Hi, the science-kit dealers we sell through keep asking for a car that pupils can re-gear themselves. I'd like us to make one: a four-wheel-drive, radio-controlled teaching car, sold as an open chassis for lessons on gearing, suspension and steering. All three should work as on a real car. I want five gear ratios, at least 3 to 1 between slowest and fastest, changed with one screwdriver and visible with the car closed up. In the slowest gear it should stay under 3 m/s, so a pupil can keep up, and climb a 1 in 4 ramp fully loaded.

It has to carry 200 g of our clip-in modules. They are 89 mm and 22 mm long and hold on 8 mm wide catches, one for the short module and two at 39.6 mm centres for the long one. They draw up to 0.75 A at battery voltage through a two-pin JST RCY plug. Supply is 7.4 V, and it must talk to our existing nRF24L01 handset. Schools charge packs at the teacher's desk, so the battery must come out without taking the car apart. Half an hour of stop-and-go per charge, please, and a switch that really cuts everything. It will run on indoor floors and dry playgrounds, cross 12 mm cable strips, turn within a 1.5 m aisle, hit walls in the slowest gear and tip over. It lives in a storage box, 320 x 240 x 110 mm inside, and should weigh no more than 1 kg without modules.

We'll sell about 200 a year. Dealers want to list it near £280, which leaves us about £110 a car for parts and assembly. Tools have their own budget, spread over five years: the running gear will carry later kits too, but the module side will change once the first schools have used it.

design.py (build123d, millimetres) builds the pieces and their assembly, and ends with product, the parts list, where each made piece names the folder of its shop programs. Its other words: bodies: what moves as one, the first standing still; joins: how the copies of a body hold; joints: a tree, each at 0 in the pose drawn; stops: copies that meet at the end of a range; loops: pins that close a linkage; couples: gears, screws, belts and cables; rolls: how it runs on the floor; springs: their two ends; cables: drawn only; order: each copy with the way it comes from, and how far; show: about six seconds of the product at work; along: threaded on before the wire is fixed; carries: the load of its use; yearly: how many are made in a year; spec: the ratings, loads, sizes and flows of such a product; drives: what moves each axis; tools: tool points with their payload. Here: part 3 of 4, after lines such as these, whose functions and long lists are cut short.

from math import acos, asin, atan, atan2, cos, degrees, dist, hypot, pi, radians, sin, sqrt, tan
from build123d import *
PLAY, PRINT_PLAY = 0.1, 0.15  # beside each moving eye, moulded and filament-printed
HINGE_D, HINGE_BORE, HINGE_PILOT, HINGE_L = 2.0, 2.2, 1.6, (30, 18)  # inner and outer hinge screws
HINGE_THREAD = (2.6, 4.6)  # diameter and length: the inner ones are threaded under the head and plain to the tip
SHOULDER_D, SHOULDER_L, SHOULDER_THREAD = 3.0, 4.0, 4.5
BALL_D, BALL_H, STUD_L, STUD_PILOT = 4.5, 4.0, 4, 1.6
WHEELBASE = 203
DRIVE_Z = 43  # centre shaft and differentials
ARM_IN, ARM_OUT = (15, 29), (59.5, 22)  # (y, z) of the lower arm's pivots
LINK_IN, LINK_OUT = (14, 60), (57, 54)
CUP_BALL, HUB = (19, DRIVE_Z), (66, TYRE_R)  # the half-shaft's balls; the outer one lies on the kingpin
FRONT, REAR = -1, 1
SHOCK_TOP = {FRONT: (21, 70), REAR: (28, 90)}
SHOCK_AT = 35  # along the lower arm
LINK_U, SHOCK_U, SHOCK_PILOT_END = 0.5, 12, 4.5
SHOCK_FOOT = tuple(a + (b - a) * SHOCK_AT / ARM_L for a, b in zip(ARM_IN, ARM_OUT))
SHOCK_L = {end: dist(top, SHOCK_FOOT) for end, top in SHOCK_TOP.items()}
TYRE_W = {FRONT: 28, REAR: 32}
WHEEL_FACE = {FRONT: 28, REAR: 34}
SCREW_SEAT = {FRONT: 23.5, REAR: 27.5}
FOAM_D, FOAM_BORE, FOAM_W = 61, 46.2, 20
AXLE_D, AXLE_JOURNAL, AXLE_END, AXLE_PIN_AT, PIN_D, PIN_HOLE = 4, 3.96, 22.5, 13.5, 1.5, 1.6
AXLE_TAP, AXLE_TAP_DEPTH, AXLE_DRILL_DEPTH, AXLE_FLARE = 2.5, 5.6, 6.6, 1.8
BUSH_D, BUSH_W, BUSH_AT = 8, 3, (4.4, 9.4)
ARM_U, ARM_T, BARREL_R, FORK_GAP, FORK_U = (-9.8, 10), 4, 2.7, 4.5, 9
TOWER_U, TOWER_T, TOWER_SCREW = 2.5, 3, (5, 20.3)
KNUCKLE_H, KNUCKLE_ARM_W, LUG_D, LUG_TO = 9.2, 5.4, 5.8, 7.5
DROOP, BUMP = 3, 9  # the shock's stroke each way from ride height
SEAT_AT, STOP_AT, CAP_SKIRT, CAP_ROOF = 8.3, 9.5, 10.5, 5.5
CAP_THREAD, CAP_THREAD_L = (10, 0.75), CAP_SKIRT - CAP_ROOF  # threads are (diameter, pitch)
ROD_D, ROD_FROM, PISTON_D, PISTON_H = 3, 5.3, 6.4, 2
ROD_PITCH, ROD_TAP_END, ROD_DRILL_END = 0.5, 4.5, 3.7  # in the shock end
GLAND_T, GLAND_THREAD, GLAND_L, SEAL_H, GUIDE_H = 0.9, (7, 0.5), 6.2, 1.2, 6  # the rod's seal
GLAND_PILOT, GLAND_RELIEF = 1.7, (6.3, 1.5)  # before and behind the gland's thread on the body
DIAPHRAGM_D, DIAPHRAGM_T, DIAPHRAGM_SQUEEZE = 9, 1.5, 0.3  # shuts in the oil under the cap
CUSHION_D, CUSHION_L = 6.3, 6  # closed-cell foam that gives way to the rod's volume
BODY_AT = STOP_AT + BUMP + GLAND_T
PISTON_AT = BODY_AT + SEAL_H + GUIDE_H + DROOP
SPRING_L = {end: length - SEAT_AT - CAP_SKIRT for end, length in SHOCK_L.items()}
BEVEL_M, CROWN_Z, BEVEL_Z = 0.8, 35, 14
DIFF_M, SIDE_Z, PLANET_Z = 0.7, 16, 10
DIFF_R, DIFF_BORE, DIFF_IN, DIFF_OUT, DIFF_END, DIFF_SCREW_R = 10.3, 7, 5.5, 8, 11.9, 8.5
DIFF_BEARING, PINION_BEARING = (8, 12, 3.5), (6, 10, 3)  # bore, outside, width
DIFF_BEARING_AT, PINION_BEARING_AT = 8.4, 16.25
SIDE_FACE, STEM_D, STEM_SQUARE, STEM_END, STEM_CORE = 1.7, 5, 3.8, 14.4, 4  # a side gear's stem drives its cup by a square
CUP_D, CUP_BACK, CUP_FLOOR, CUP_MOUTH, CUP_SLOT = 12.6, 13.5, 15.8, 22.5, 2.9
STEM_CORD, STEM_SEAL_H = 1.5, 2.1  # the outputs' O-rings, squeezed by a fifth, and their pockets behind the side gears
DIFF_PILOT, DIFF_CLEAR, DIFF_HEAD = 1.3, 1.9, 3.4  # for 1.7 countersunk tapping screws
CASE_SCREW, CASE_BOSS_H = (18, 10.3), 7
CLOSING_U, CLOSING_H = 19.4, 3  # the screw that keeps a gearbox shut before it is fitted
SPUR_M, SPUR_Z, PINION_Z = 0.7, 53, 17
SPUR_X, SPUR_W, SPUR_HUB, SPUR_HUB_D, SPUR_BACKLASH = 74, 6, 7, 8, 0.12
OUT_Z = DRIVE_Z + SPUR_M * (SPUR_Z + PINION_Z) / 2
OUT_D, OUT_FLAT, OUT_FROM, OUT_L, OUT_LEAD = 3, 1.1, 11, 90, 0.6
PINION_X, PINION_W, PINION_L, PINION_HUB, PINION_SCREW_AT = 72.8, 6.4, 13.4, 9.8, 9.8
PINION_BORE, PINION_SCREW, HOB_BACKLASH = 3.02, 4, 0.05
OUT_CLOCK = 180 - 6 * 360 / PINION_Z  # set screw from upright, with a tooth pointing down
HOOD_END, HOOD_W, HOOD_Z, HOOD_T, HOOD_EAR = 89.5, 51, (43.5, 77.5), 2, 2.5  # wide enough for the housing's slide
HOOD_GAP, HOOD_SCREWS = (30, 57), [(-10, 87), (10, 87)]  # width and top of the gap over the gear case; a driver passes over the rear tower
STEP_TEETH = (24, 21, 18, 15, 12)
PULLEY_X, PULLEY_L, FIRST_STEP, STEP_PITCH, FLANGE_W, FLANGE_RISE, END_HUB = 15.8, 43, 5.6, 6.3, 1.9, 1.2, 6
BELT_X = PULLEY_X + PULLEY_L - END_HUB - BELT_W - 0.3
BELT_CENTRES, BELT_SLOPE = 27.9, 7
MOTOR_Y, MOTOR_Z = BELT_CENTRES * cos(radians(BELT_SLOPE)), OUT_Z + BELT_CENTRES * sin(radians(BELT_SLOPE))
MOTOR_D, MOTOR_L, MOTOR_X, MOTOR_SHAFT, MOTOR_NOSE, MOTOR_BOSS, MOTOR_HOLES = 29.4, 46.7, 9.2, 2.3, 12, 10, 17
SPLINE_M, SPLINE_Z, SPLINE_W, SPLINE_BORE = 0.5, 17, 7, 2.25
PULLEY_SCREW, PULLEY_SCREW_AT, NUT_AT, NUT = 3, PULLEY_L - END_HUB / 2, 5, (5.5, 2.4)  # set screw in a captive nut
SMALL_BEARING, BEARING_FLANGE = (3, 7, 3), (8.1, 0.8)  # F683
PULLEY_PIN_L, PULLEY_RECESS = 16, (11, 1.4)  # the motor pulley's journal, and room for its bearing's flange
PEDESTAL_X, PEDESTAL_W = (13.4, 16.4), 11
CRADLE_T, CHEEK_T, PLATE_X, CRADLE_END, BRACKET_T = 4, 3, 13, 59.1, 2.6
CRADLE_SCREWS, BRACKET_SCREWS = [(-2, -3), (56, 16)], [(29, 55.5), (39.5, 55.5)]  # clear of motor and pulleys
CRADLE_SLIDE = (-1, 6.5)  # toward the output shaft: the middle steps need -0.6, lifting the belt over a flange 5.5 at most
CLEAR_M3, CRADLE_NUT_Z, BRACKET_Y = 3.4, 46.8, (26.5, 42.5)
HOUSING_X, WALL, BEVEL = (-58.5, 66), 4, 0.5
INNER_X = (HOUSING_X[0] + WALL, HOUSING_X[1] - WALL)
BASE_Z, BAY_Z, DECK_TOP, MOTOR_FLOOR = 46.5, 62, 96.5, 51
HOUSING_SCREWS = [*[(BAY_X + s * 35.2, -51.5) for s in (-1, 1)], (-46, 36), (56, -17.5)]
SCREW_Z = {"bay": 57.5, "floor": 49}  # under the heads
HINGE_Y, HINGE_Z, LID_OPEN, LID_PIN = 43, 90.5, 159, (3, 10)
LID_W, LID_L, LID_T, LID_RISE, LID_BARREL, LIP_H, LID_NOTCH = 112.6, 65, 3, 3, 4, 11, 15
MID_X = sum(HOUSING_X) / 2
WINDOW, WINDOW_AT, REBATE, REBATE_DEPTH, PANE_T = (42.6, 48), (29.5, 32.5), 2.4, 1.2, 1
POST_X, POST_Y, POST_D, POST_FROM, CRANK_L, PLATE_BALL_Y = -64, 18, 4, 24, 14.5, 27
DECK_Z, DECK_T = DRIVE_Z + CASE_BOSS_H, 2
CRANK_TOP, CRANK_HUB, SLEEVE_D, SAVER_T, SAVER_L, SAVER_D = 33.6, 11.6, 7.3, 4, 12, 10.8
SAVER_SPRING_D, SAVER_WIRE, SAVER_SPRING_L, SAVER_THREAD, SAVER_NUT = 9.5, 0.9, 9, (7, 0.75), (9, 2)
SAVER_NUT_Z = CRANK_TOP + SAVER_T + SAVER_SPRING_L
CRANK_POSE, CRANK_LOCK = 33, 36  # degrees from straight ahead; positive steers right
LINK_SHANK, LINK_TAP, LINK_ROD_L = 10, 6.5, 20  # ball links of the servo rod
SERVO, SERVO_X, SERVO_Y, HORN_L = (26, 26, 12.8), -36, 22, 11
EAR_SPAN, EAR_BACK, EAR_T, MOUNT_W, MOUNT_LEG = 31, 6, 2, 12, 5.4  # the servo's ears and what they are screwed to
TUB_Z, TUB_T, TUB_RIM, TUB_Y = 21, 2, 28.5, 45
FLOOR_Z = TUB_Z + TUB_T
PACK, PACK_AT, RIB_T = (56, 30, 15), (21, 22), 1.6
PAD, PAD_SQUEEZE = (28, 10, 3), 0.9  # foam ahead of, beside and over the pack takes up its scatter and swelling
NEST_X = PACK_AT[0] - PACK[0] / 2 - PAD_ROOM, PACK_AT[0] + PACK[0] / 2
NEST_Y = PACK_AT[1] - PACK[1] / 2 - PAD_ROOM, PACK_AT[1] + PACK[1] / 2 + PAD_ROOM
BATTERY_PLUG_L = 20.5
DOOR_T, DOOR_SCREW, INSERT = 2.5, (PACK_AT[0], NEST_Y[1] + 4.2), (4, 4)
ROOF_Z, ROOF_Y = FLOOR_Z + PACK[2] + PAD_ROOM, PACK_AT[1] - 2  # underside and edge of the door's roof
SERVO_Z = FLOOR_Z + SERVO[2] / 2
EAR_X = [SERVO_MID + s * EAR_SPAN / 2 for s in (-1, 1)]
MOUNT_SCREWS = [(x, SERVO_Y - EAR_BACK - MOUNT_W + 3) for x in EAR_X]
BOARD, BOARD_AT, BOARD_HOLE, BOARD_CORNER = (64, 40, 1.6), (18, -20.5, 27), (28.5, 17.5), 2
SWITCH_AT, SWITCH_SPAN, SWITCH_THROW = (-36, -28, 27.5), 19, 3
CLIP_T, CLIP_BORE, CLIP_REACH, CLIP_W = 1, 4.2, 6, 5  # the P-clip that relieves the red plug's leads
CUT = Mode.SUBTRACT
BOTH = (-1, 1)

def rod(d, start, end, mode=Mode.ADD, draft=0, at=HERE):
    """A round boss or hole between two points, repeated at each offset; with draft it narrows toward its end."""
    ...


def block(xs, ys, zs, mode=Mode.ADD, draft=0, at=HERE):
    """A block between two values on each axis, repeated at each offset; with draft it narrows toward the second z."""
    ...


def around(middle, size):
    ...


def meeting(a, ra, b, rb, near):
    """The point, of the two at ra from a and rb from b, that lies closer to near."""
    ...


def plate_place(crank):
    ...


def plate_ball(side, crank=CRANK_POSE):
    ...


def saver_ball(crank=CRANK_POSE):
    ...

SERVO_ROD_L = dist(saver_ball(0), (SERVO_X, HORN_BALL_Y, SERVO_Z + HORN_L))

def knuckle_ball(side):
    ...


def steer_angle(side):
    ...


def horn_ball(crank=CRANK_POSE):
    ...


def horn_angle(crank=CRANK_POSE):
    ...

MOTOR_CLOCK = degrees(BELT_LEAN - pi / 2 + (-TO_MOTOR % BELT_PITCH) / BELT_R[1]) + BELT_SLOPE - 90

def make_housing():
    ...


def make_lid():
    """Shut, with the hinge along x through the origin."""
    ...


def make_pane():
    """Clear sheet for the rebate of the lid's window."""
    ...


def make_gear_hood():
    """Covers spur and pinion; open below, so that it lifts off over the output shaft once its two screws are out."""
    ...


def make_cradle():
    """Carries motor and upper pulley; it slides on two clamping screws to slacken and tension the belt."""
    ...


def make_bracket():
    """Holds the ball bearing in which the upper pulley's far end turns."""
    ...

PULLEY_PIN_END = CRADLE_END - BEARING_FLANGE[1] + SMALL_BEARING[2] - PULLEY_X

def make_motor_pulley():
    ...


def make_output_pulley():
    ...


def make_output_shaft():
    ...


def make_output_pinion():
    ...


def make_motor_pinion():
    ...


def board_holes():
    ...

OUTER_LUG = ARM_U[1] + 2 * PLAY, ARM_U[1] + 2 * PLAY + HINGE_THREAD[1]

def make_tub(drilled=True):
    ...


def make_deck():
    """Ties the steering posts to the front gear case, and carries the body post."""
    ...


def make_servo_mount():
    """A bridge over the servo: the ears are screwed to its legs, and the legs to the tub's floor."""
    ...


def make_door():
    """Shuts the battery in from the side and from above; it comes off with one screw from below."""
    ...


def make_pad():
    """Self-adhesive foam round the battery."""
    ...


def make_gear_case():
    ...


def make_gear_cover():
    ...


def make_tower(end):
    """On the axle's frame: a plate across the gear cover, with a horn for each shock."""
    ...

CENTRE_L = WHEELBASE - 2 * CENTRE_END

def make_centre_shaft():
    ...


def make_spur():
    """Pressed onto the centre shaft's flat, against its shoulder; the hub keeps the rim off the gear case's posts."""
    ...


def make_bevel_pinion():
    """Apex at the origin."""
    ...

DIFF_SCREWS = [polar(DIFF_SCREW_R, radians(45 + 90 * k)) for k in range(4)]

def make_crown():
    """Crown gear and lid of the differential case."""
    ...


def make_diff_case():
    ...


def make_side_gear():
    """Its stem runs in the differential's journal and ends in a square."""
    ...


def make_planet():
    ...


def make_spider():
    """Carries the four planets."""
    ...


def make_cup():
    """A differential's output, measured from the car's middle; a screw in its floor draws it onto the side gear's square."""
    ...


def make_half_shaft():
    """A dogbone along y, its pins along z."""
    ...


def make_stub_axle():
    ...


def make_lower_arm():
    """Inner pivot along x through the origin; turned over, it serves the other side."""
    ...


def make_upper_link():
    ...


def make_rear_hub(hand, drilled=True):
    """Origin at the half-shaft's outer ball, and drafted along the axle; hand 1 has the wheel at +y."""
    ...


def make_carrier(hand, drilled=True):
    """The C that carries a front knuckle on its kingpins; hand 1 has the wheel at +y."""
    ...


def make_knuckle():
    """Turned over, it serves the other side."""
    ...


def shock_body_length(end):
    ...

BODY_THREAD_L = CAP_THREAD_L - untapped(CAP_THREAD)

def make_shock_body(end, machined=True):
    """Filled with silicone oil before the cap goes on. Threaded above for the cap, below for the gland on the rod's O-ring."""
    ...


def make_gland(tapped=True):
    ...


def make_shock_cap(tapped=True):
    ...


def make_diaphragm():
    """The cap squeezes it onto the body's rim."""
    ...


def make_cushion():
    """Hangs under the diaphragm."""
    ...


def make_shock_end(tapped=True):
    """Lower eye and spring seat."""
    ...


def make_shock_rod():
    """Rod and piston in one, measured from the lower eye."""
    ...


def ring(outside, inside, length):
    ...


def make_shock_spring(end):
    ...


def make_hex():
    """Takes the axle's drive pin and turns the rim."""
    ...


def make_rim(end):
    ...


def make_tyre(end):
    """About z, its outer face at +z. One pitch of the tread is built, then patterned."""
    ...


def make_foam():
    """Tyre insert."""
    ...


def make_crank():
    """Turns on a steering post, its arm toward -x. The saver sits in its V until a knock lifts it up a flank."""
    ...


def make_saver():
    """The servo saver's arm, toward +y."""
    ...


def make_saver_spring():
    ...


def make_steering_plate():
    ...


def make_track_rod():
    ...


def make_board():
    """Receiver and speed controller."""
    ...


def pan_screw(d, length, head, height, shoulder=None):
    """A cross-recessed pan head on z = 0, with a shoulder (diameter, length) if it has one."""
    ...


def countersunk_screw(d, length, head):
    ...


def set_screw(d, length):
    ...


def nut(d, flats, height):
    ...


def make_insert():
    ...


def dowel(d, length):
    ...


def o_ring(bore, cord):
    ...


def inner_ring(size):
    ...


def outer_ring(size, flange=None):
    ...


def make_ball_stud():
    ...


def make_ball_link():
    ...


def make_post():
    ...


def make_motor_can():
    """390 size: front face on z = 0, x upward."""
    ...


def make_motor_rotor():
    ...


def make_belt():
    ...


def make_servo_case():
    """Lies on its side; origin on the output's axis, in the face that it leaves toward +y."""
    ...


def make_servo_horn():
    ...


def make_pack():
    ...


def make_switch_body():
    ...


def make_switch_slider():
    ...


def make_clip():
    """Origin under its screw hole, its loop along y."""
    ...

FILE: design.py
def make_module_plug():
    """JST RCY housing along x, the leads entering at x = 0."""
    with BuildPart() as p:
        block((0, 11), around(0, 6.4), around(0, 3.4))
        block((11, 22.5), around(0, 7.4), around(0, 4.2))
        block((14, 22.5), around(0, 5.6), around(0, 2.6), CUT)
        for s in BOTH:
            rod(0.7, (13, s * 1.25, 0), (20, s * 1.25, 0))
    return p.part


def make_motor_plug():
    """A mated JST SM pair along x."""
    with BuildPart() as p:
        block((0, 9), around(0, 5.8), around(0, 5))
        block((9, 20), around(0, 7.6), around(0, 6.4))
        block((4, 14), around(0, 3), (2.5, 4.8))  # latch
    return p.part


def make_battery_plug():
    """A mated XT30 pair along x."""
    with BuildPart() as p:
        Box(BATTERY_PLUG_L, 5.2, 10.2, align=(Align.MIN, Align.CENTER, Align.CENTER))
        chamfer(p.edges().filter_by(Axis.X).group_by(Axis.Z)[-1], 1.5)
    return p.part


def make_balance_plug():
    """A three-pin JST XH housing along x, the leads entering at x = 0."""
    with BuildPart() as p:
        block((0, 7.6), around(0, 8.2), around(0, 4.1))
        block((0, 0.8), around(0, 9.8), around(0, 4.1))
    return p.part


# ---------------------------------------------------------------- Places
CORNERS = [(FRONT, -1), (FRONT, 1), (REAR, -1), (REAR, 1)]  # (end, side); side -1 is the car's left
ENDS = (FRONT, REAR)
UP, DOWN = (0, 0, 1), (0, 0, -1)


def along(at, way, x=None):
    return Location(Plane(at, x_dir=x, z_dir=way))


def lengthwise(x, y, z, clock=0):
    """On a shaft along x, its own x turned from upright by clock."""
    return Pos(x, y, z) * Rot(clock, 0, 0) * along((0, 0, 0), (1, 0, 0), UP)


def axle(end):
    return Pos(end * WHEELBASE / 2, 0, DRIVE_Z) * Rot(0, 0, 90 - 90 * end)


def spot(end, side, u, yz):
    return Vector(end * (WHEELBASE / 2 + u), side * yz[0], yz[1])


def strut(end, side, u, a, b):
    """Origin at a, y toward b."""
    slope = degrees(atan2(b[1] - a[1], end * side * (b[0] - a[0])))
    return Pos(spot(end, side, u, a)) * Rot(0, 0, 90 - 90 * end) * Rot(slope, 0, 0)


def pivot(end, side, u, yz, head):
    """A screw along x, its head toward the car's end (1) or middle (-1)."""
    return along(spot(end, side, u, yz), (end * head, 0, 0))


def shock(end, side, at):
    return strut(end, side, SHOCK_U, SHOCK_FOOT, SHOCK_TOP[end]) * Rot(-90, 0, 0) * Pos(0, 0, at)


def hub(end, side):
    return Pos(spot(end, side, 0, HUB)) * Rot(0, 0, 90 - 90 * end)


def upright(end, side):
    """At the outer ball, turned with the steering."""
    return Pos(spot(end, side, 0, HUB)) * Rot(0, 0, steer_angle(side) if end == FRONT else 0)


def kingpin(side, way):
    return upright(FRONT, side) * along((0, 0, way * (KNUCKLE_H + SHOULDER_L)), (0, 0, way))


def wheel(end, side, at=0):
    return upright(end, side) * along((0, side * at, 0), (0, side, 0), UP)


def diff(end):
    return axle(end) * along((0, 0, 0), (0, 1, 0), (1, 0, 0))


def output(end, side, at=0):
    return along((end * WHEELBASE / 2, side * at, DRIVE_Z), (0, side, 0), UP)


def pinion(end, at=0):
    return axle(end) * along((-at, 0, 0), (-1, 0, 0), UP)


def planet(end, k):
    return diff(end) * Rot(0, 0, 90 * k) * along((0, 0, 0), (1, 0, 0), (0, 1, 0))


def crank(side, z=0):
    return Pos(POST_X, side * POST_Y, z) * Rot(0, 0, CRANK_POSE)


def between(a, b):
    """Origin at a, y toward b, x level."""
    way = (Vector(b) - Vector(a)).normalized()
    level = way.cross(Vector(UP)).normalized()
    return along(a, level.cross(way), level)


def across(place, length):
    """A pin along a place's x, centred on it."""
    return place * along((-length / 2, 0, 0), (1, 0, 0))


LID = Pos(MID_X, HINGE_Y, HINGE_Z) * Rot(-LID_OPEN, 0, 0)
SERVO_ROD = between(saver_ball(), horn_ball())
POST_ENDS = (TUB_Z, DOWN), (DECK_Z + DECK_T, UP)
UPRIGHT_BALLS = *map(plate_ball, BOTH), *map(knuckle_ball, BOTH), saver_ball()
SERVO_PLACE = Pos(SERVO_X, SERVO_Y, SERVO_Z)
MOTOR = lengthwise(MOTOR_X, MOTOR_Y, MOTOR_Z)
OUT_BEARINGS = [along((PEDESTAL_X[1] + BEARING_FLANGE[1], 0, OUT_Z), (-1, 0, 0)),
                along((INNER_X[1] - BEARING_FLANGE[1], 0, OUT_Z), (1, 0, 0))]
PULLEY_BEARING = lengthwise(CRADLE_END - BEARING_FLANGE[1], MOTOR_Y, MOTOR_Z)
CLIP = Pos(*board_holes()[0], BOARD_AT[2] + BOARD[2])
MODULE_PLUG = between((30, -41, 76.5), (48, -33, 89)) * Rot(0, -10, 0) * Rot(0, 0, 90)
BATTERY_PLUG = Pos(55, 8, 34.5) * Rot(0, 0, 90)
BALANCE_Y = 14.5
BALANCE_PLUG = Pos(41, BALANCE_Y, FLOOR_Z + PACK[2] + 2.2) * Rot(0, 0, 180)
PAD_Z = FLOOR_Z + 1 + PAD[1] / 2
PADS = [along((NEST_X[0], PACK_AT[1], PAD_Z), (1, 0, 0), (0, 1, 0)),
        *[along((PACK_AT[0], y, PAD_Z), (0, way, 0), (1, 0, 0)) for y, way in zip(NEST_Y, (1, -1))],
        along((PACK_AT[0], ROOF_Y + 1 + PAD[1] / 2, ROOF_Z), DOWN, (1, 0, 0))]
MOTOR_PLUG = between((-48.5, 10, 84), (-49.5, 30, 86.5)) * Rot(0, 0, 90)

if __name__ == "__main__":
    gear_case, gear_cover, pad, cushion = make_gear_case(), make_gear_cover(), make_pad(), make_cushion()
    bevel_pinion, crown, diff_case, spider = make_bevel_pinion(), make_crown(), make_diff_case(), make_spider()
    side_gear, planet_gear, cup, half_shaft = make_side_gear(), make_planet(), make_cup(), make_half_shaft()
    lower_arm, upper_link, knuckle, stub_axle = make_lower_arm(), make_upper_link(), make_knuckle(), make_stub_axle()
    shock_cap, shock_end, shock_rod, gland = make_shock_cap(), make_shock_end(), make_shock_rod(), make_gland()
    body, spring, rim, tyre = ({end: make(end) for end in ENDS}
                               for make in (make_shock_body, make_shock_spring, make_rim, make_tyre))
    wheel_hex, foam, steering_crank, track_rod = make_hex(), make_foam(), make_crank(), make_track_rod()
    shoulder_screw = pan_screw(2.2, SHOULDER_L + SHOULDER_THREAD, 5, 1.5, (SHOULDER_D, SHOULDER_L))
    long_hinge, short_hinge = pan_screw(HINGE_D, HINGE_L[0], 3.8, 1.4, HINGE_THREAD), pan_screw(HINGE_D, HINGE_L[1], 3.8, 1.4)
    case_screw, cradle_screw = pan_screw(2.2, 22, 4.2, 1.8), pan_screw(3, 10, 5.6, 2.4)
    screw, housing_screw = pan_screw(2.2, 6.5, 4.2, 1.8), pan_screw(2.6, 18, 4.9, 2.1)
    tower_screw = pan_screw(2.2, 9.5, 4.2, 1.8)
    floor_screw, post_screw = pan_screw(2.6, 9.5, 4.9, 2.1), pan_screw(2, 6, 4, 1.6)
    m25_screw, m25_long = pan_screw(2.5, 6, 5, 2.1), pan_screw(2.5, 10, 5, 2.1)
    diff_screw, bracket_screw = countersunk_screw(1.7, 8, DIFF_HEAD), countersunk_screw(2.2, 8, 4.4)
    axle_pin, lid_pin = dowel(PIN_D, 8), dowel(*LID_PIN)
    washer, bush = ring(6, 2.7, 0.5), ring(BUSH_D, AXLE_D + 0.02, BUSH_W)
    ball_link, diaphragm, m3_nut, m3_washer = make_ball_link(), make_diaphragm(), nut(3, *NUT), ring(7, 3.2, 0.5)
    cup_seal, rod_seal, ball_stud, post = o_ring(STEM_D, STEM_CORD), o_ring(ROD_D, 1), make_ball_stud(), make_post()
    diff_in, diff_out = inner_ring(DIFF_BEARING), outer_ring(DIFF_BEARING)
    pinion_in, pinion_out = inner_ring(PINION_BEARING), outer_ring(PINION_BEARING)
    small_in, small_out = inner_ring(SMALL_BEARING), outer_ring(SMALL_BEARING, BEARING_FLANGE)
    shaft_place = lengthwise(0, 0, OUT_Z, OUT_CLOCK)

    assembly = Compound(children=[
        make_tub(),  # Tub-1
        Pos(0, 0, DECK_Z) * make_deck(),  # Deck-1
        make_housing(),  # Housing-1
        make_gear_hood(),  # Gear hood-1
        *[along((HOUSING_X[1] + HOOD_EAR, y, z), (1, 0, 0)) * screw for y, z in HOOD_SCREWS],  # Hood screw
        LID * make_lid(),  # Lid-1
        LID * Pos(WINDOW_AT[0], -WINDOW_AT[1], LID_RISE + REBATE_DEPTH - PANE_T) * make_pane(),  # Window pane-1
        *[along((x, HINGE_Y, HINGE_Z), (s, 0, 0)) * lid_pin for x, s in zip(HOUSING_X, (1, -1))],  # Lid pin
        *[Pos(x, y, SCREW_Z["bay"]) * housing_screw for x, y in HOUSING_SCREWS[:2]],  # Housing screw
        *[Pos(x, y, SCREW_Z["floor"]) * floor_screw for x, y in HOUSING_SCREWS[2:]],  # Floor screw
        *[Pos(x, y, MOTOR_FLOOR + CRADLE_T + 0.5) * cradle_screw for x, y in CRADLE_SCREWS],  # Cradle screw
        *[Pos(x, y, MOTOR_FLOOR + CRADLE_T) * m3_washer for x, y in CRADLE_SCREWS],  # Cradle washer
        *[Pos(x, y, CRADLE_NUT_Z) * m3_nut for x, y in CRADLE_SCREWS],  # Cradle nut
        # Motor and belt drive
        make_cradle(),  # Motor cradle-1
        Pos(CRADLE_END, 0, 0) * make_bracket(),  # Pulley bracket-1
        *[lengthwise(CRADLE_END + BRACKET_T, y, z) * bracket_screw for y, z in BRACKET_SCREWS],  # Bracket screw
        lengthwise(PULLEY_X + PULLEY_PIN_END - PULLEY_PIN_L, MOTOR_Y, MOTOR_Z) * dowel(SMALL_BEARING[0], PULLEY_PIN_L),  # Pulley pin-1
        MOTOR * make_motor_can(),  # Motor can-1
        MOTOR * make_motor_rotor(),  # Motor rotor-1
        lengthwise(MOTOR_X + MOTOR_NOSE - SPLINE_W, MOTOR_Y, MOTOR_Z, MOTOR_CLOCK) * make_motor_pinion(),  # Motor pinion-1
        lengthwise(PULLEY_X, MOTOR_Y, MOTOR_Z, MOTOR_CLOCK) * make_motor_pulley(),  # Motor pulley-1
        PULLEY_BEARING * small_in,  # Pulley bearing inner-1
        PULLEY_BEARING * small_out,  # Pulley bearing outer-1
        lengthwise(BELT_X, 0, OUT_Z, BELT_SLOPE - 90) * make_belt(),  # Belt-1

        shaft_place * Pos(0, 0, PULLEY_X) * make_output_pulley(),  # Output pulley-1
        shaft_place * Pos(0, 0, OUT_FROM) * make_output_shaft(),  # Output shaft-1
        shaft_place * Pos(0, 0, PINION_X) * make_output_pinion(),  # Output pinion-1
        shaft_place * along((OUT_FLAT + 4, 0, PINION_X + PINION_SCREW_AT), (1, 0, 0)) * set_screw(PINION_SCREW, 4),  # Pinion set screw-1
        shaft_place * along((OUT_FLAT + 10, 0, PULLEY_X + PULLEY_SCREW_AT), (1, 0, 0)) * set_screw(PULLEY_SCREW, 10),  # Pulley set screw-1
        shaft_place * along((NUT_AT, 0, PULLEY_X + PULLEY_SCREW_AT), (1, 0, 0), UP) * m3_nut,  # Pulley nut-1
        *[place * small_in for place in OUT_BEARINGS],  # Shaft bearing inner
        *[place * small_out for place in OUT_BEARINGS],  # Shaft bearing outer
        # Centre shaft and differentials
        lengthwise(-CENTRE_L / 2, 0, DRIVE_Z) * make_centre_shaft(),  # Centre shaft-1
        lengthwise(SPUR_X, 0, DRIVE_Z) * make_spur(),  # Spur-1
        *[pinion(end) * bevel_pinion for end in ENDS],  # Bevel pinion
        *[pinion(end, PINION_BEARING_AT) * pinion_in for end in ENDS],  # Pinion bearing inner
        *[pinion(end, PINION_BEARING_AT) * pinion_out for end in ENDS],  # Pinion bearing outer
        *[axle(end) * gear_case for end in ENDS],  # Gear case
        *[axle(end) * gear_cover for end in ENDS],  # Gear cover
        *[Pos(spot(end, s, u * CASE_SCREW[0], (CASE_SCREW[1], DECK_Z + DECK_T * (end == u == FRONT)))) * case_screw
          for end in ENDS for u in BOTH for s in BOTH],  # Case screw
        *[axle(end) * Pos(CLOSING_U, 0, CLOSING_H) * tower_screw for end in ENDS],  # Closing screw
        *[diff(end) * crown for end in ENDS],  # Crown gear
        *[diff(end) * diff_case for end in ENDS],  # Diff case
        *[diff(end) * spider for end in ENDS],  # Spider
        *[diff(end) * Pos(x, y, DIFF_OUT) * diff_screw for end in ENDS for x, y in DIFF_SCREWS],  # Diff screw
        *[planet(end, k) * planet_gear for end in ENDS for k in range(4)],  # Planet
        *[output(*c) * side_gear for c in CORNERS],  # Side gear
        *[output(*c) * cup for c in CORNERS],  # Drive cup
        *[output(*c, CUP_FLOOR) * diff_screw for c in CORNERS],  # Cup screw
        *[output(*c, DIFF_IN + STEM_SEAL_H - STEM_CORD / 2 - PLAY / 2) * cup_seal for c in CORNERS],  # Cup seal
        *[output(*c, DIFF_BEARING_AT) * diff_in for c in CORNERS],  # Diff bearing inner
        *[output(*c, DIFF_BEARING_AT) * diff_out for c in CORNERS],  # Diff bearing outer
        *[strut(*c, 0, CUP_BALL, HUB) * half_shaft for c in CORNERS],  # Half shaft
        # Suspension
        axle(FRONT) * make_tower(FRONT),  # Front tower-1
        axle(REAR) * make_tower(REAR),  # Rear tower-1
        *[pivot(*c, TOWER_U, (TOWER_SCREW[0], DRIVE_Z + TOWER_SCREW[1]), -1) * tower_screw for c in CORNERS],  # Tower screw
        *[strut(*c, 0, ARM_IN, ARM_OUT) * lower_arm for c in CORNERS],  # Lower arm
        *[strut(*c, LINK_U, LINK_IN, LINK_OUT) * upper_link for c in CORNERS],  # Upper link
        *[pivot(*c, OUTER_LUG[1] - 0.05, ARM_IN, 1) * long_hinge for c in CORNERS],  # Inner hinge screw
        *[pivot(*c, FORK_U, ARM_OUT, 1) * short_hinge for c in CORNERS],  # Outer hinge screw
        hub(FRONT, -1) * make_carrier(1),  # Left carrier-1
        hub(FRONT, 1) * make_carrier(-1),  # Right carrier-1
        hub(REAR, -1) * make_rear_hub(-1),  # Left rear hub-1
        hub(REAR, 1) * make_rear_hub(1),  # Right rear hub-1
        *[upright(FRONT, s) * Rot(0, 0, 180) * Rot(90 + 90 * s, 0, 0) * knuckle for s in BOTH],  # Knuckle
        *[pivot(*c, TOWER_U - SHOULDER_L, yz, -1) * shoulder_screw for yz in (LINK_IN, LINK_OUT) for c in CORNERS],  # Shoulder screw
        *[pivot(*c, SHOCK_U + SHOULDER_L / 2, SHOCK_TOP[c[0]], 1) * shoulder_screw for c in CORNERS],  # Shoulder screw
        *[pivot(*c, SHOCK_U + SHOULDER_L / 2, SHOCK_FOOT, 1) * shoulder_screw for c in CORNERS],  # Shoulder screw
        *[kingpin(s, way) * shoulder_screw for s in BOTH for way in BOTH],  # Shoulder screw
        *[crank(s) * Pos(-CRANK_L, 0, CRANK_TOP + SHOULDER_L) * shoulder_screw for s in BOTH],  # Shoulder screw
        *[shock(FRONT, s, BODY_AT) * body[FRONT] for s in BOTH],  # Front shock body
        *[shock(REAR, s, BODY_AT) * body[REAR] for s in BOTH],  # Rear shock body
        *[shock(FRONT, s, SEAT_AT) * spring[FRONT] for s in BOTH],  # Front spring
        *[shock(REAR, s, SEAT_AT) * spring[REAR] for s in BOTH],  # Rear spring
        *[shock(*c, SHOCK_L[c[0]]) * shock_cap for c in CORNERS],  # Shock cap
        *[shock(*c, BODY_AT + shock_body_length(c[0]) - DIAPHRAGM_SQUEEZE) * diaphragm for c in CORNERS],  # Shock diaphragm
        *[shock(*c, BODY_AT + shock_body_length(c[0]) - DIAPHRAGM_SQUEEZE - CUSHION_L) * cushion for c in CORNERS],  # Shock cushion
        *[shock(*c, 0) * shock_end for c in CORNERS],  # Shock end
        *[shock(*c, 0) * shock_rod for c in CORNERS],  # Shock rod
        *[shock(*c, BODY_AT) * gland for c in CORNERS],  # Shock gland
        *[shock(*c, BODY_AT + SEAL_H / 2) * rod_seal for c in CORNERS],  # Rod seal
        # Wheels
        *[wheel(*c, at) * bush for at in BUSH_AT for c in CORNERS],  # Hub bush
        *[wheel(*c) * stub_axle for c in CORNERS],  # Stub axle
        *[across(wheel(*c, AXLE_PIN_AT), 8) * axle_pin for c in CORNERS],  # Axle pin
        *[wheel(*c) * wheel_hex for c in CORNERS],  # Wheel hex
        *[wheel(FRONT, s) * rim[FRONT] for s in BOTH],  # Front rim
        *[wheel(REAR, s) * rim[REAR] for s in BOTH],  # Rear rim
        *[wheel(FRONT, s, WHEEL_FACE[FRONT] - TYRE_W[FRONT] / 2) * tyre[FRONT] for s in BOTH],  # Front tyre
        *[wheel(REAR, s, WHEEL_FACE[REAR] - TYRE_W[REAR] / 2) * tyre[REAR] for s in BOTH],  # Rear tyre
        *[wheel(end, s, WHEEL_FACE[end] - (TYRE_W[end] + FOAM_W) / 2) * foam for end, s in CORNERS],  # Tyre foam
        *[wheel(*c, SCREW_SEAT[c[0]]) * washer for c in CORNERS],  # Wheel washer
        *[wheel(FRONT, s, SCREW_SEAT[FRONT] + 0.5) * m25_screw for s in BOTH],  # M2.5 screw
        *[lengthwise(MOTOR_X + CHEEK_T + 0.5, MOTOR_Y + s * MOTOR_HOLES / 2, MOTOR_Z) * m25_screw for s in BOTH],  # M2.5 screw
        *[lengthwise(MOTOR_X + CHEEK_T, MOTOR_Y + s * MOTOR_HOLES / 2, MOTOR_Z) * washer for s in BOTH],  # Motor washer
        *[wheel(REAR, s, SCREW_SEAT[REAR] + 0.5) * m25_long for s in BOTH],  # Rear wheel screw
        # Steering
        *[Pos(POST_X, s * POST_Y, POST_FROM) * post for s in BOTH],  # Steering post
        *[along((POST_X, s * POST_Y, z), way) * post_screw for z, way in POST_ENDS for s in BOTH],  # Post screw
        *[crank(s) * steering_crank for s in BOTH],  # Steering crank
        crank(1, CRANK_TOP) * make_saver(),  # Saver arm-1
        crank(1, CRANK_TOP + SAVER_T) * make_saver_spring(),  # Saver spring-1
        crank(1, SAVER_NUT_Z) * nut(SAVER_THREAD[0], *SAVER_NUT),  # Saver nut-1
        Pos(*plate_place(CRANK_POSE), CRANK_TOP + PRINT_PLAY) * make_steering_plate(),  # Steering plate-1
        *[Pos(ball) * Pos(0, 0, -BALL_H) * ball_stud for ball in UPRIGHT_BALLS],  # Ball stud
        along(Vector(horn_ball()) - (0, BALL_H, 0), (0, 1, 0)) * ball_stud,  # Ball stud-6
        *[between(plate_ball(s), knuckle_ball(s)) * track_rod for s in BOTH],  # Track rod
        SERVO_ROD * ball_link,  # Ball link-1
        SERVO_ROD * Pos(0, SERVO_ROD_L, 0) * Rot(0, 90, 180) * ball_link,  # Ball link-2
        SERVO_ROD * along((0, (SERVO_ROD_L + LINK_ROD_L) / 2, 0), (0, 1, 0)) * set_screw(2, LINK_ROD_L),  # Servo rod-1
        SERVO_PLACE * make_servo_case(),  # Servo case-1
        SERVO_PLACE * Rot(0, horn_angle(), 0) * make_servo_horn(),  # Servo horn-1
        make_servo_mount(),  # Servo mount-1
        *[along((x, SERVO_Y - EAR_BACK + EAR_T, SERVO_Z), (0, 1, 0)) * screw for x in EAR_X],  # Screw
        *[along((x, y, TUB_Z), DOWN) * tower_screw for x, y in MOUNT_SCREWS],  # Mount screw
        # Electrics
        Pos(*PACK_AT, FLOOR_Z) * make_pack(),  # Battery-1
        *[place * pad for place in PADS],  # Battery pad
        make_door(),  # Battery door-1
        along((*DOOR_SCREW, FLOOR_Z), DOWN) * make_insert(),  # Door insert-1
        along((*DOOR_SCREW, TUB_Z), DOWN) * pan_screw(3, 6, 5.6, 2.4),  # Door screw-1
        BATTERY_PLUG * make_battery_plug(),  # Battery plug-1
        BALANCE_PLUG * make_balance_plug(),  # Balance plug-1
        Pos(BOARD_AT) * make_board(),  # Board-1
        *[Pos(x, y, BOARD_AT[2] + BOARD[2]) * screw for x, y in board_holes()[1:]],  # Screw
        CLIP * make_clip(),  # Lead clip-1
        CLIP * Pos(0, 0, 2 * CLIP_T) * tower_screw,  # Clip screw-1
        Pos(SWITCH_AT) * make_switch_body(),  # Switch body-1
        Pos(SWITCH_AT) * Pos(-SWITCH_THROW / 2, 0, 0) * make_switch_slider(),  # Switch slider-1
        *[Pos(SWITCH_AT) * Pos(s * SWITCH_SPAN / 2, 0, 0.6) * screw for s in BOTH],  # Screw
        MODULE_PLUG * make_module_plug(),  # Module plug-1
        MOTOR_PLUG * make_motor_plug(),  # Motor plug-1
    ])


# ---------------------------------------------------------------- Product
BLACK, GREY, IVORY = "#1b1b1d plastic", "#8e989a plastic", "#c4c39c plastic"
NYLON, ACETAL, STEEL = "PA6-GF30", "acetal (POM)", "stainless steel 303"
X, Y = (1, 0, 0), (0, 1, 0)


def made(name, material=NYLON, finish=BLACK, **more):
    return {name: {"folder": name.lower().replace(" ", "_"), "material": material, "finish": finish, **more}}


def thread(male, d, pitch, start, end, x=0, y=0):
    return {"male": male, "d": d, "pitch": pitch, "from": [x, y, start], "to": [x, y, end]}


def bought(name, what, finish="steel", **more):
    return {name: {"bought": what, "finish": finish, **more}}


def fastener(name, what, d, pitch, start, end):
    return bought(name, what, "blackened steel", material="steel", threads=[thread(True, d, pitch, start, end)])


def bearing(name, what):
    return bought(f"{name} inner", what) | bought(f"{name} outer", what)


def copies(name, *numbers):
    return [f"{name}-{n}" for n in numbers]


MOTOR_TYPE = "390 brushed DC motor 7.4 V 20 W with knurled shaft and built-in suppression capacitors"
PIECES = {}
for entry in (
    *[made(n, "PETG", GREY) for n in ("Housing", "Lid", "Output pulley", "Gear hood")],
    made("Window pane", "PETG", "clear plastic"),
    *[made(n, "ASA", GREY) for n in ("Motor cradle", "Pulley bracket", "Motor pulley")],  # these take the motor's heat
    *[made(n) for n in ("Tub", "Deck", "Gear case", "Gear cover", "Front tower", "Rear tower", "Lower arm", "Upper link",
                        "Left carrier", "Right carrier", "Left rear hub", "Right rear hub", "Knuckle",
                        "Half shaft", "Diff case", "Spider", "Wheel hex", "Front rim", "Rear rim")],
    *[made(n, "PETG") for n in ("Saver arm", "Steering plate", "Servo mount", "Battery door")],
    made("Spur", ACETAL),
    made("Steering crank", threads=[thread(True, *SAVER_THREAD, DECK_Z - PLAY, SAVER_NUT_Z - 1)]),
    made("Track rod", "PA6"),
    *[made(n, ACETAL, IVORY) for n in ("Crown gear", "Side gear")],
    *[made(n, "PA6", IVORY) for n in ("Bevel pinion", "Planet", "Drive cup")],
    *[made(n, "rubber NR", "black rubber") for n in ("Front tyre", "Rear tyre")],
    *[made(n, "foam", "dark grey foam") for n in ("Tyre foam", "Battery pad", "Shock cushion")],
    *[made(n, "brass C360", "brass") for n in ("Motor pinion", "Output pinion")],
    made("Output shaft", "stainless steel 420", "stainless steel"),
    made("Centre shaft", STEEL, "stainless steel"),
    made("Shock diaphragm", "rubber NBR", "black rubber"),
    made("Stub axle", STEEL, "stainless steel", threads=[thread(False, AXLE_TAP, 0.45, AXLE_END, AXLE_END - AXLE_TAP_DEPTH)]),
    made("Shock rod", STEEL, "stainless steel", threads=[thread(True, ROD_D, ROD_PITCH, ROD_FROM, STOP_AT)]),
    made("Shock end", threads=[thread(False, ROD_D, ROD_PITCH, STOP_AT, ROD_TAP_END)]),
    made("Shock cap", threads=[thread(False, *CAP_THREAD, -CAP_SKIRT, -CAP_ROOF)]),
    made("Shock gland", threads=[thread(False, *GLAND_THREAD, GLAND_L - PLAY, 0)]),
    *[made(n, threads=[thread(True, *CAP_THREAD, shock_body_length(end), shock_body_length(end) - BODY_THREAD_L),
                       thread(True, *GLAND_THREAD, GLAND_PILOT, GLAND_L - GLAND_RELIEF[1])])
      for n, end in (("Front shock body", FRONT), ("Rear shock body", REAR))],
    *[made(n, "spring steel", "blackened steel") for n in ("Front spring", "Rear spring", "Saver spring")],
    made("Board", "FR4", "black plastic"),
    bought("Motor can", MOTOR_TYPE, "zinc steel", grams=62,
           threads=[thread(False, 2.5, 0.45, 0, -4, y=s * MOTOR_HOLES / 2) for s in BOTH]),
    bought("Motor rotor", MOTOR_TYPE, grams=28),
    bought("Servo case", "micro servo 5 V 0.2 N m with horn and JST XH lead", BLACK, grams=13),
    bought("Servo horn", "micro servo 5 V 0.2 N m with horn and JST XH lead", BLACK, material="PA6", grams=1),
    bought("Battery", "2S lithium battery pack 7.4 V 850 mAh 25C, XT30 and balance leads, with a protection board that reads "
           "its own thermistor", "blue plastic", grams=50),
    bought("Battery plug", "XT30 plug and socket 15 A", "#e8c020 plastic", material="PA6", grams=2),
    bought("Balance plug", "JST XH 3-pin housing", "white plastic", material="PA6", grams=0.3),
    bought("Switch body", "slide switch 30 V 5 A", grams=2),
    bought("Switch slider", "slide switch 30 V 5 A", BLACK, grams=0.3),
    bought("Module plug", "JST RCY 2-pin plug 3 A", "#d01818 plastic", material="PA6", grams=0.6),
    bought("Motor plug", "JST SM 2-pin plug and socket 3 A", BLACK, material="PA6", grams=1),
    bought("Belt", "timing belt HTD 111-3M-4", "#3a3a3e rubber", material="rubber CR", grams=1),
    *[bearing(n, "flanged ball bearing F683ZZ") for n in ("Pulley bearing", "Shaft bearing")],
    bearing("Pinion bearing", "ball bearing MR106ZZ"), bearing("Diff bearing", "ball bearing MR128ZZ"),
    bought("Hub bush", "sintered bronze bush 4 x 8 x 3", "bronze", material="sintered bronze"),
    bought("Cup seal", "ORING 5x1.5", "black rubber"),
    bought("Rod seal", "ORING 3x1", "black rubber", material="rubber NBR 50 Shore A"),  # soft, so that the rod slides freely
    bought("Cradle screw", "ISO7045 M3x10", "blackened steel"), bought("Cradle washer", "ISO7089 M3", "blackened steel"),
    bought("Lead clip", "nylon P-clip 4 mm", BLACK, material="PA6"),
    bought("Cradle nut", "ISO4032 M3"), bought("Pulley nut", "ISO4032 M3"), bought("Door insert", "INSERT M3x4", "brass"),
    *[bought(n, "ISO7089 M2.5", "blackened steel") for n in ("Wheel washer", "Motor washer")],
    bought("Saver nut", "thin panel nut M7 x 0.75", material="steel", threads=[thread(False, *SAVER_THREAD, 0, SAVER_NUT[1])]),
    bought("Lid pin", "ISO2338 3x10"), bought("Pulley pin", "ISO2338 3x16"), bought("Axle pin", "ISO2338 1.5x8"),
    bought("Housing screw", "TAPPING 2.6x18", "zinc steel"), bought("Floor screw", "TAPPING 2.6x9.5", "zinc steel"),
    *[bought(n, what, "blackened steel") for n, what in (
        ("Case screw", "TAPPING 2.2x22"), ("Tower screw", "TAPPING 2.2x9.5"), ("Screw", "TAPPING 2.2x6.5"),
        ("Closing screw", "TAPPING 2.2x9.5"), ("Mount screw", "TAPPING 2.2x9.5"), ("Door screw", "ISO7045 M3x6"),
        ("Clip screw", "TAPPING 2.2x9.5"), ("Hood screw", "TAPPING 2.2x6.5"), ("Post screw", "ISO7045 M2x6"), ("M2.5 screw", "ISO7045 M2.5x6"),
        ("Rear wheel screw", "ISO7045 M2.5x10"), ("Pinion set screw", "ISO4026 M4x4"), ("Pulley set screw", "ISO4026 M3x10"))],
    fastener("Shoulder screw", "self-tapping shoulder screw 3 x 4, 2.2 x 4.5", 2.2, -0.8, -SHOULDER_L, -SHOULDER_L - SHOULDER_THREAD),
    fastener("Inner hinge screw", "self-tapping hinge screw pin 2 x 30, thread 2.6", HINGE_THREAD[0], -0.9, 0, -HINGE_THREAD[1]),
    fastener("Outer hinge screw", "self-tapping hinge screw 2 x 18", HINGE_D, -0.6, 5 - HINGE_L[1], -HINGE_L[1]),
    *[fastener(n, "countersunk tapping screw 1.7 x 8", 1.7, -0.5, -1, -8) for n in ("Diff screw", "Cup screw")],
    fastener("Bracket screw", "countersunk tapping screw 2.2 x 8", 2.2, -0.8, -1.2, -8),
    bought("Ball stud", "self-tapping ball stud 4.5, 2 x 4", "nickel", material="steel", threads=[thread(True, 2, -0.5, 0, -STUD_L)]),
    bought("Ball link", "nylon ball link M2 for a 4.5 ball", BLACK, material="PA6",
           threads=[{"male": False, "d": 2, "pitch": 0.4, "from": [0, LINK_SHANK, 0], "to": [0, LINK_SHANK - LINK_TAP, 0]}]),
    fastener("Servo rod", "threaded rod M2 x 20", 2, 0.4, 0, -LINK_ROD_L),
    bought("Steering post", "round spacer 4 x 26, M2 both ends", "brass", material="brass C360",
           threads=[thread(False, 2, 0.4, 0, 6), thread(False, 2, 0.4, DECK_Z - POST_FROM, DECK_Z - POST_FROM - 6)]),
):
    PIECES |= entry

CORNER_NAMES = ("front left", "front right", "rear left", "rear right")
AXLE_NAMES = ("front diff", "rear diff")
STEERED = {"left": -1, "right": 1}


def arm_range(end):
    """Degrees of the lower arm, down and up from ride height, that use up the shock's stroke."""
    feet = [meeting(ARM_IN, SHOCK_AT, SHOCK_TOP[end], SHOCK_L[end] + more, SHOCK_FOOT) for more in (DROOP, -BUMP)]
    return [way * 2 * degrees(asin(dist(foot, SHOCK_FOOT) / 2 / SHOCK_AT)) for way, foot in zip(BOTH, feet)]


def joint(name, on, at, axis, kind="hinge", **more):
    """Each joint moves the body of its own name."""
    return {"name": name, "type": kind, "on": on, "moves": name, "at": list(at), "axis": list(axis), **more}


def loop(a, b, at, axis, **more):
    return {"between": [a, b], "at": list(at), "axis": list(axis), **more}


def couple(follows, drive, ratio, *between, **more):
    return {"follows": follows, "drive": drive, "ratio": ratio, "between": list(between), **more}


def put(what, way, travel):
    return {"put": what if isinstance(what, list) else [what], "from": list(way), "travel": travel}


def group(name, first, *steps):
    return {"group": name, "steps": [{"put": [first]}, *steps]}


def z_of(place, sign=1):
    return place.z_axis.direction * sign


BODIES = {
    "chassis": ["Tub-1"],
    "lid": ["Lid-1", "Window pane-1"],
    "switch": ["Switch slider-1"],
    "cradle": ["Motor cradle-1", "Pulley bracket-1", *copies("Bracket screw", 1, 2), "Pulley bearing outer-1", "Motor can-1",
               *copies("M2.5 screw", 3, 4), *copies("Motor washer", 1, 2)],
    "motor": ["Motor rotor-1", "Motor pinion-1", "Motor pulley-1", "Pulley pin-1", "Pulley bearing inner-1"],
    "output shaft": ["Output shaft-1", "Output pulley-1", "Output pinion-1", "Pinion set screw-1", "Pulley set screw-1",
                     "Pulley nut-1", *copies("Shaft bearing inner", 1, 2)],
    "centre shaft": ["Centre shaft-1", "Spur-1", *copies("Bevel pinion", 1, 2), *copies("Pinion bearing inner", 1, 2)],
    "servo": ["Servo horn-1", "Ball stud-6"],
    "servo rod": ["Servo rod-1", *copies("Ball link", 1, 2)],
    "left crank": ["Steering crank-1", "Shoulder screw-21"],
    "right crank": ["Steering crank-2", "Shoulder screw-22", "Saver arm-1", "Saver spring-1", "Saver nut-1", "Ball stud-5"],
    "steering plate": ["Steering plate-1", *copies("Ball stud", 1, 2)],
}
SERVO_STRAIGHT = -horn_angle()
SERVO_RANGE = [SERVO_STRAIGHT + horn_angle(s * CRANK_LOCK) for s in (1, -1)]
JOINTS = [
    joint("lid", "chassis", (MID_X, HINGE_Y, HINGE_Z), X, range=[0, LID_OPEN]),
    joint("switch", "chassis", SWITCH_AT, X, "slide", range=[0, SWITCH_THROW], holds_by=["Switch slider-1", "Switch body-1"]),
    # With the belt on this step the cradle moves only toward the output shaft
    joint("cradle", "chassis", (MOTOR_X, MOTOR_Y, MOTOR_FLOOR), (0, -1, 0), "slide", range=[0, CRADLE_SLIDE[1]],
          holds_by=["Cradle washer-1", "Motor cradle-1"]),
    joint("motor", "cradle", (MOTOR_X, MOTOR_Y, MOTOR_Z), X),
    joint("output shaft", "chassis", (INNER_X[1], 0, OUT_Z), X),
    joint("centre shaft", "chassis", (0, 0, DRIVE_Z), X),
    joint("servo", "chassis", (SERVO_X, SERVO_Y, SERVO_Z), Y, range=SERVO_RANGE),
    joint("servo rod", "servo", horn_ball(), Vector(saver_ball()) - Vector(horn_ball()), "ball"),
    *[joint(f"{name} crank", "chassis", (POST_X, s * POST_Y, CRANK_TOP), UP) for name, s in STEERED.items()],
    joint("steering plate", "right crank", (crank(1) * Pos(-CRANK_L, 0, CRANK_TOP + 2)).position, UP),
]
LOOPS = [
    loop("servo rod", "right crank", saver_ball(), UP, type="ball"),
    loop("steering plate", "left crank", (crank(-1) * Pos(-CRANK_L, 0, CRANK_TOP + 2)).position, UP),
]
COUPLES = [
    # Of five ratios the slowest is listed, with the cradle clamped; the belt is moved by hand to the others
    couple("output shaft", "motor", STEP_TEETH[-1] / STEP_TEETH[0], "Output pulley-1", "Motor pulley-1", belt="Belt-1"),
    couple("centre shaft", "output shaft", -PINION_Z / SPUR_Z, "Spur-1", "Output pinion-1"),
]
STOPS = [{"joint": "lid", "at": at, "between": ["Lid-1", "Housing-1"]} for at in (0, LID_OPEN)]
STOPS += [{"joint": "switch", "at": at, "between": ["Switch slider-1", "Switch body-1"]} for at in (0, SWITCH_THROW)]
STOPS += [{"joint": "cradle", "at": 0, "between": ["Motor pulley-1", "Belt-1"]},
          {"joint": "cradle", "at": CRADLE_SLIDE[1], "between": ["Motor cradle-1", "Cradle screw-1"]}]
SPRINGS = [{"copy": "Saver spring-1", "from": ["right crank", [POST_X, POST_Y, CRANK_TOP + SAVER_T]],
            "to": ["right crank", [POST_X, POST_Y, SAVER_NUT_Z]]}]
JOINS = [
    *[[pin, "Housing-1", "press"] for pin in copies("Lid pin", 1, 2) + copies("Shaft bearing outer", 1, 2)],
    ["Pulley pin-1", "Motor pulley-1", "press"], ["Pulley bearing outer-1", "Pulley bracket-1", "press"],
    ["Motor pinion-1", "Motor rotor-1", "press"], ["Spur-1", "Centre shaft-1", "press"], ["Door insert-1", "Battery door-1", "press"],
    # Glue is the pads' own adhesive, cyanoacrylate on nuts, tyres, cushions and pane, and thread locker between metal threads
    *[[f"Battery pad-{n}", on, "glue"] for n, on in enumerate(("Tub-1", "Tub-1", "Battery door-1", "Battery door-1"), 1)],
    *[[copy, "Housing-1", "glue"] for copy in copies("Cradle nut", 1, 2)],
    ["Window pane-1", "Lid-1", "glue"],
    *[[screw, "Motor can-1", "glue"] for screw in copies("M2.5 screw", 3, 4)],
    ["Pinion set screw-1", "Output pinion-1", "glue"], ["Pulley set screw-1", "Pulley nut-1", "glue"],
    ["Saver nut-1", "Steering crank-2", "glue"],  # once it is set, with a cyanoacrylate thread locker for plastics
    *[["Servo rod-1", link, "glue"] for link in copies("Ball link", 1, 2)],
    *[[screw, f"Steering post-{n % 2 + 1}", "glue"] for n, screw in enumerate(copies("Post screw", 1, 2, 3, 4))],
    *[[end, f"Ball stud-{n}", "snap"] for n, end in enumerate(copies("Track rod", 1, 2, 1, 2) + copies("Ball link", 1, 2), 1)],
]
ORDER = []

# Differentials: built aside, each with its four planets between two side gears
for n, (name, end) in enumerate(zip(AXLE_NAMES, ENDS), 1):
    far, near = (2 * n, 2 * n - 1) if end == REAR else (2 * n - 1, 2 * n)  # corners on the crown's side and the case's
    screws, planets = (copies(piece, *range(4 * n - 3, 4 * n + 1)) for piece in ("Diff screw", "Planet"))
    BODIES[name] = [f"Crown gear-{n}", f"Diff case-{n}", f"Spider-{n}", *screws, *copies("Diff bearing inner", far, near),
                    *copies("Cup seal", far, near)]
    JOINTS.append(joint(name, "chassis", axle(end).position, Y))
    COUPLES.append(couple(name, "centre shaft", BEVEL_Z / CROWN_Z, f"Crown gear-{n}", f"Bevel pinion-{n}"))
    for k, copy in enumerate(planets):
        BODIES[f"{name} planet {k + 1}"] = [copy]
        JOINTS.append(joint(f"{name} planet {k + 1}", name, (planet(end, k) * Pos(0, 0, 5)).position, z_of(planet(end, k))))
        COUPLES.append(couple(f"{name} planet {k + 1}", f"{CORNER_NAMES[near - 1]} cup", end * SIDE_Z / PLANET_Z,
                              copy, f"Side gear-{near}"))
    COUPLES.append(couple(f"{CORNER_NAMES[far - 1]} cup", f"{name} planet 1", -end * PLANET_Z / SIDE_Z, f"Side gear-{far}", planets[0]))
    for half, k, out in ((f"Diff case-{n}", near, -end), (f"Crown gear-{n}", far, end)):
        ORDER.append(group(f"{name} half {k}", half,
                           put([f"Diff bearing inner-{k}", f"Diff bearing outer-{k}"], (0, out, 0), 6),
                           put(f"Cup seal-{k}", (0, -out, 0), 16), put(f"Side gear-{k}", (0, -out, 0), 22),
                           put(f"Drive cup-{k}", (0, out, 0), 6), put(f"Cup screw-{k}", (0, out, 0), 16)))
    ORDER += [group(f"{name} planets", f"Spider-{n}", *[put(c, z_of(planet(end, k)), 6) for k, c in enumerate(planets)]),
              group(name, f"@{name} half {near}", put(f"@{name} planets", (0, end, 0), 14),
                    put(f"@{name} half {far}", (0, end, 0), 14), put(screws, (0, end, 0), 20)),
              group(f"pinion {n}", f"Bevel pinion-{n}",
                    put([f"Pinion bearing inner-{n}", f"Pinion bearing outer-{n}"], (-end, 0, 0), 8)),
              group(f"cover {n}", f"Gear cover-{n}", put(("Front tower-1", "Rear tower-1")[n - 1], (-end, 0, 0), 30),
                    put(copies("Tower screw", far, near), (-end, 0, 0), 12)),
              group(f"gears {n}", f"@{name}", put(f"@pinion {n}", (-end, 0, 0), 12)),
              group(f"gearbox {n}", f"Gear case-{n}", put(f"@gears {n}", UP, 32), put(f"@cover {n}", UP, 25),
                    put(f"Closing screw-{n}", UP, 12))]

# Corners: double wishbone, half-shaft, shock and wheel
CORNER_STEPS = []

for n, (name, (end, side)) in enumerate(zip(CORNER_NAMES, CORNERS), 1):
    kind, pair, steered = ("Front" if end == FRONT else "Rear"), (side + 3) // 2, end == FRONT
    hub_copy = ("Left", "Right")[pair - 1] + (" carrier-1" if steered else " rear hub-1")
    bushes, seat = copies("Hub bush", n, n + 4), f"Knuckle-{n}" if steered else hub_copy
    wheel_screw = f"M2.5 screw-{pair}" if steered else f"Rear wheel screw-{pair}"
    rim_copy, tyre_copy, body_copy, spring_copy = (f"{kind} {p}-{pair}" for p in ("rim", "tyre", "shock body", "spring"))
    kingpins = copies("Shoulder screw", 15 + 2 * n, 16 + 2 * n)
    out, up_shock, hinge, outward = z_of(wheel(end, side)), z_of(shock(end, side, 0)), (side, 0, 0), (end, 0, 0)
    BODIES |= {
        f"{name} arm": [f"Lower arm-{n}", f"Outer hinge screw-{n}", f"Shoulder screw-{n + 12}"],
        f"{name} link": [f"Upper link-{n}"],
        f"{name} hub": [hub_copy, f"Shoulder screw-{n + 4}", *([] if steered else bushes)],
        f"{name} shock": [body_copy, f"Shock cap-{n}", f"Shock diaphragm-{n}", f"Shock cushion-{n}", f"Shock gland-{n}",
                          f"Rod seal-{n}"],
        f"{name} shock rod": [f"Shock rod-{n}", f"Shock end-{n}", spring_copy],
        f"{name} cup": [f"Side gear-{n}", f"Drive cup-{n}", f"Cup screw-{n}"],
        f"{name} half shaft": [f"Half shaft-{n}"],
        f"{name} wheel": [f"Stub axle-{n}", f"Axle pin-{n}", f"Wheel hex-{n}", rim_copy, tyre_copy, f"Tyre foam-{n}",
                          f"Wheel washer-{n}", wheel_screw],
    }
    JOINTS += [
        joint(f"{name} arm", "chassis", spot(end, side, 0, ARM_IN), hinge, range=arm_range(end), holds_by="load", lifted=True),
        joint(f"{name} hub", f"{name} arm", spot(end, side, 0, ARM_OUT), hinge),
        joint(f"{name} link", "chassis", spot(end, side, LINK_U, LINK_IN), hinge),
        joint(f"{name} shock", "chassis", spot(end, side, SHOCK_U, SHOCK_TOP[end]), hinge),
        joint(f"{name} shock rod", f"{name} shock", shock(end, side, PISTON_AT).position, up_shock, "slide", range=[-DROOP, BUMP]),
        joint(f"{name} cup", AXLE_NAMES[end == REAR], output(end, side, DIFF_OUT).position, Y),
    ]
    if steered:
        BODIES[f"{name} knuckle"] = [seat, *bushes, *kingpins, f"Ball stud-{n + 2}"]
        BODIES[f"{name} track rod"] = [f"Track rod-{n}"]
        JOINTS += [joint(f"{name} knuckle", f"{name} hub", spot(end, side, 0, HUB), UP),
                   joint(f"{name} track rod", "steering plate", plate_ball(side),
                         Vector(knuckle_ball(side)) - Vector(plate_ball(side)), "ball")]
        LOOPS.append(loop(f"{name} track rod", f"{name} knuckle", knuckle_ball(side), UP, type="ball"))
    inner_ball, outer_ball = spot(end, side, 0, CUP_BALL), spot(end, side, 0, HUB)
    JOINTS += [joint(f"{name} wheel", f"{name} knuckle" if steered else f"{name} hub", wheel(end, side, 8).position, out * side),
               joint(f"{name} half shaft", f"{name} wheel", outer_ball, inner_ball - outer_ball, "ball")]
    LOOPS += [loop(f"{name} link", f"{name} hub", spot(end, side, LINK_U, LINK_OUT), X),
              loop(f"{name} shock rod", f"{name} arm", spot(end, side, SHOCK_U, SHOCK_FOOT), X),
              loop(f"{name} cup", f"{name} half shaft", inner_ball, UP, type="slot", along=list(Y))]
    # A wheel turns with its cup; it is coupled to the differential's case, as when the car runs straight
    COUPLES.append(couple(f"{name} wheel", AXLE_NAMES[end == REAR], 1, f"Half shaft-{n}", f"Drive cup-{n}"))
    STOPS += [{"joint": f"{name} arm", "at": arm_range(end)[0], "between": [f"Shock rod-{n}", body_copy]},
              {"joint": f"{name} arm", "at": arm_range(end)[1], "between": [f"Shock end-{n}", f"Shock gland-{n}"]}]
    SPRINGS.append({"copy": spring_copy, "from": [f"{name} shock rod", list(shock(end, side, SEAT_AT).position)],
                    "to": [f"{name} shock", list(shock(end, side, SEAT_AT + SPRING_L[end]).position)]})
    JOINS += [*[[b, seat, "press"] for b in bushes], [tyre_copy, rim_copy, "glue"], [wheel_screw, f"Stub axle-{n}", "glue"],
              [f"Shock cushion-{n}", f"Shock diaphragm-{n}", "glue"]]
    ORDER += [
        group(f"{name} hub", seat, put(bushes[0], -out, 14), put(bushes[1], out, 6),
              *([put(hub_copy, (-1, 0, 0), 20), put(kingpins[0], DOWN, 12), put(kingpins[1], UP, 12),
                 put(f"Ball stud-{n + 2}", UP, 8)] if steered else []),
              put(f"Stub axle-{n}", -out, 30), put(f"Axle pin-{n}", UP, 12), put(f"Wheel hex-{n}", out, 12),
              put(f"Half shaft-{n}", -out, 12)),
        group(f"{name} diaphragm", f"Shock diaphragm-{n}", put(f"Shock cushion-{n}", -up_shock, 8)),
        # The oil is poured in over the piston, and the diaphragm presses out what is too much
        group(f"{name} shock", body_copy, put(f"Rod seal-{n}", -up_shock, 5), put(f"Shock gland-{n}", -up_shock, 5),
              put(f"Shock rod-{n}", up_shock, 65), put(f"@{name} diaphragm", up_shock, 10), put(f"Shock cap-{n}", up_shock, 8),
              put(spring_copy, -up_shock, 60), put(f"Shock end-{n}", -up_shock, 8)),
        group(f"{name} tyre", tyre_copy, put(f"Tyre foam-{n}", -out, 30)),
        group(f"{name} wheel", rim_copy, put(f"@{name} tyre", -out, 35)),
    ]
    CORNER_STEPS += [
        put(f"Lower arm-{n}", (0, side, 0), 20), put(f"Inner hinge screw-{n}", outward, 40),
        put(f"@{name} hub", (0, side, 0), 55), put(f"Outer hinge screw-{n}", outward, 20),
        put(f"Upper link-{n}", UP, 40), put(copies("Shoulder screw", n, n + 4), (-end, 0, 0), 9),
        put(f"@{name} shock", outward, 25), put(copies("Shoulder screw", n + 8, n + 12), outward, 12),
    ]

ORDER += [
    group("drive line", "Centre shaft-1", put("Spur-1", X, 18), put("@gearbox 2", X, 14), put("@gearbox 1", (-1, 0, 0), 14)),
    group("saver", "Steering crank-2", put("Saver arm-1", UP, 20), put("Ball stud-5", UP, 8), put("Saver spring-1", UP, 16),
          put("Saver nut-1", UP, 8)),
    group("plate", "Steering plate-1", put(copies("Ball stud", 1, 2), UP, 8)),
    group("servo rod", "Servo rod-1", put("Ball link-1", SERVO_ROD.y_axis.direction * -1, 8),
          put("Ball link-2", SERVO_ROD.y_axis.direction, 8)),
    {"group": "servo", "steps": [{"put": ["Servo case-1", "Servo horn-1"]}, put("Servo mount-1", UP, 18),
                                 put(copies("Screw", 1, 2), Y, 12), put("Ball stud-6", Y, 8), put("@servo rod", Y, 8)]},
    {"group": "motor", "steps": [{"put": ["Motor can-1", "Motor rotor-1"]}, put("Motor pinion-1", X, 10)]},
    group("motor pulley", "Motor pulley-1", put("Pulley pin-1", X, 16)),
    group("bracket", "Pulley bracket-1", put(["Pulley bearing inner-1", "Pulley bearing outer-1"], (-1, 0, 0), 6)),
    group("door", "Battery door-1", put("Door insert-1", DOWN, 6), put("Battery pad-3", (0, -1, 0), 6),
          put("Battery pad-4", DOWN, 3)),
    group("output pulley", "Output pulley-1", put("Pulley nut-1", X, 12)),
    group("lid", "Lid-1", put("Window pane-1", z_of(LID, -1), 10)),
    group("cradle", "Motor cradle-1", put("@motor", UP, 30), put(copies("Motor washer", 1, 2), X, 10),
          put(copies("M2.5 screw", 3, 4), X, 10), {"put": ["@motor pulley"], "path": [[7, 0, 0], [0, 0, 30]]},
          put("@output pulley", (0, -1, 0), 30), {"put": ["Belt-1"], "in_place": "threaded"},
          put("@bracket", X, 10), put(copies("Bracket screw", 1, 2), X, 10)),
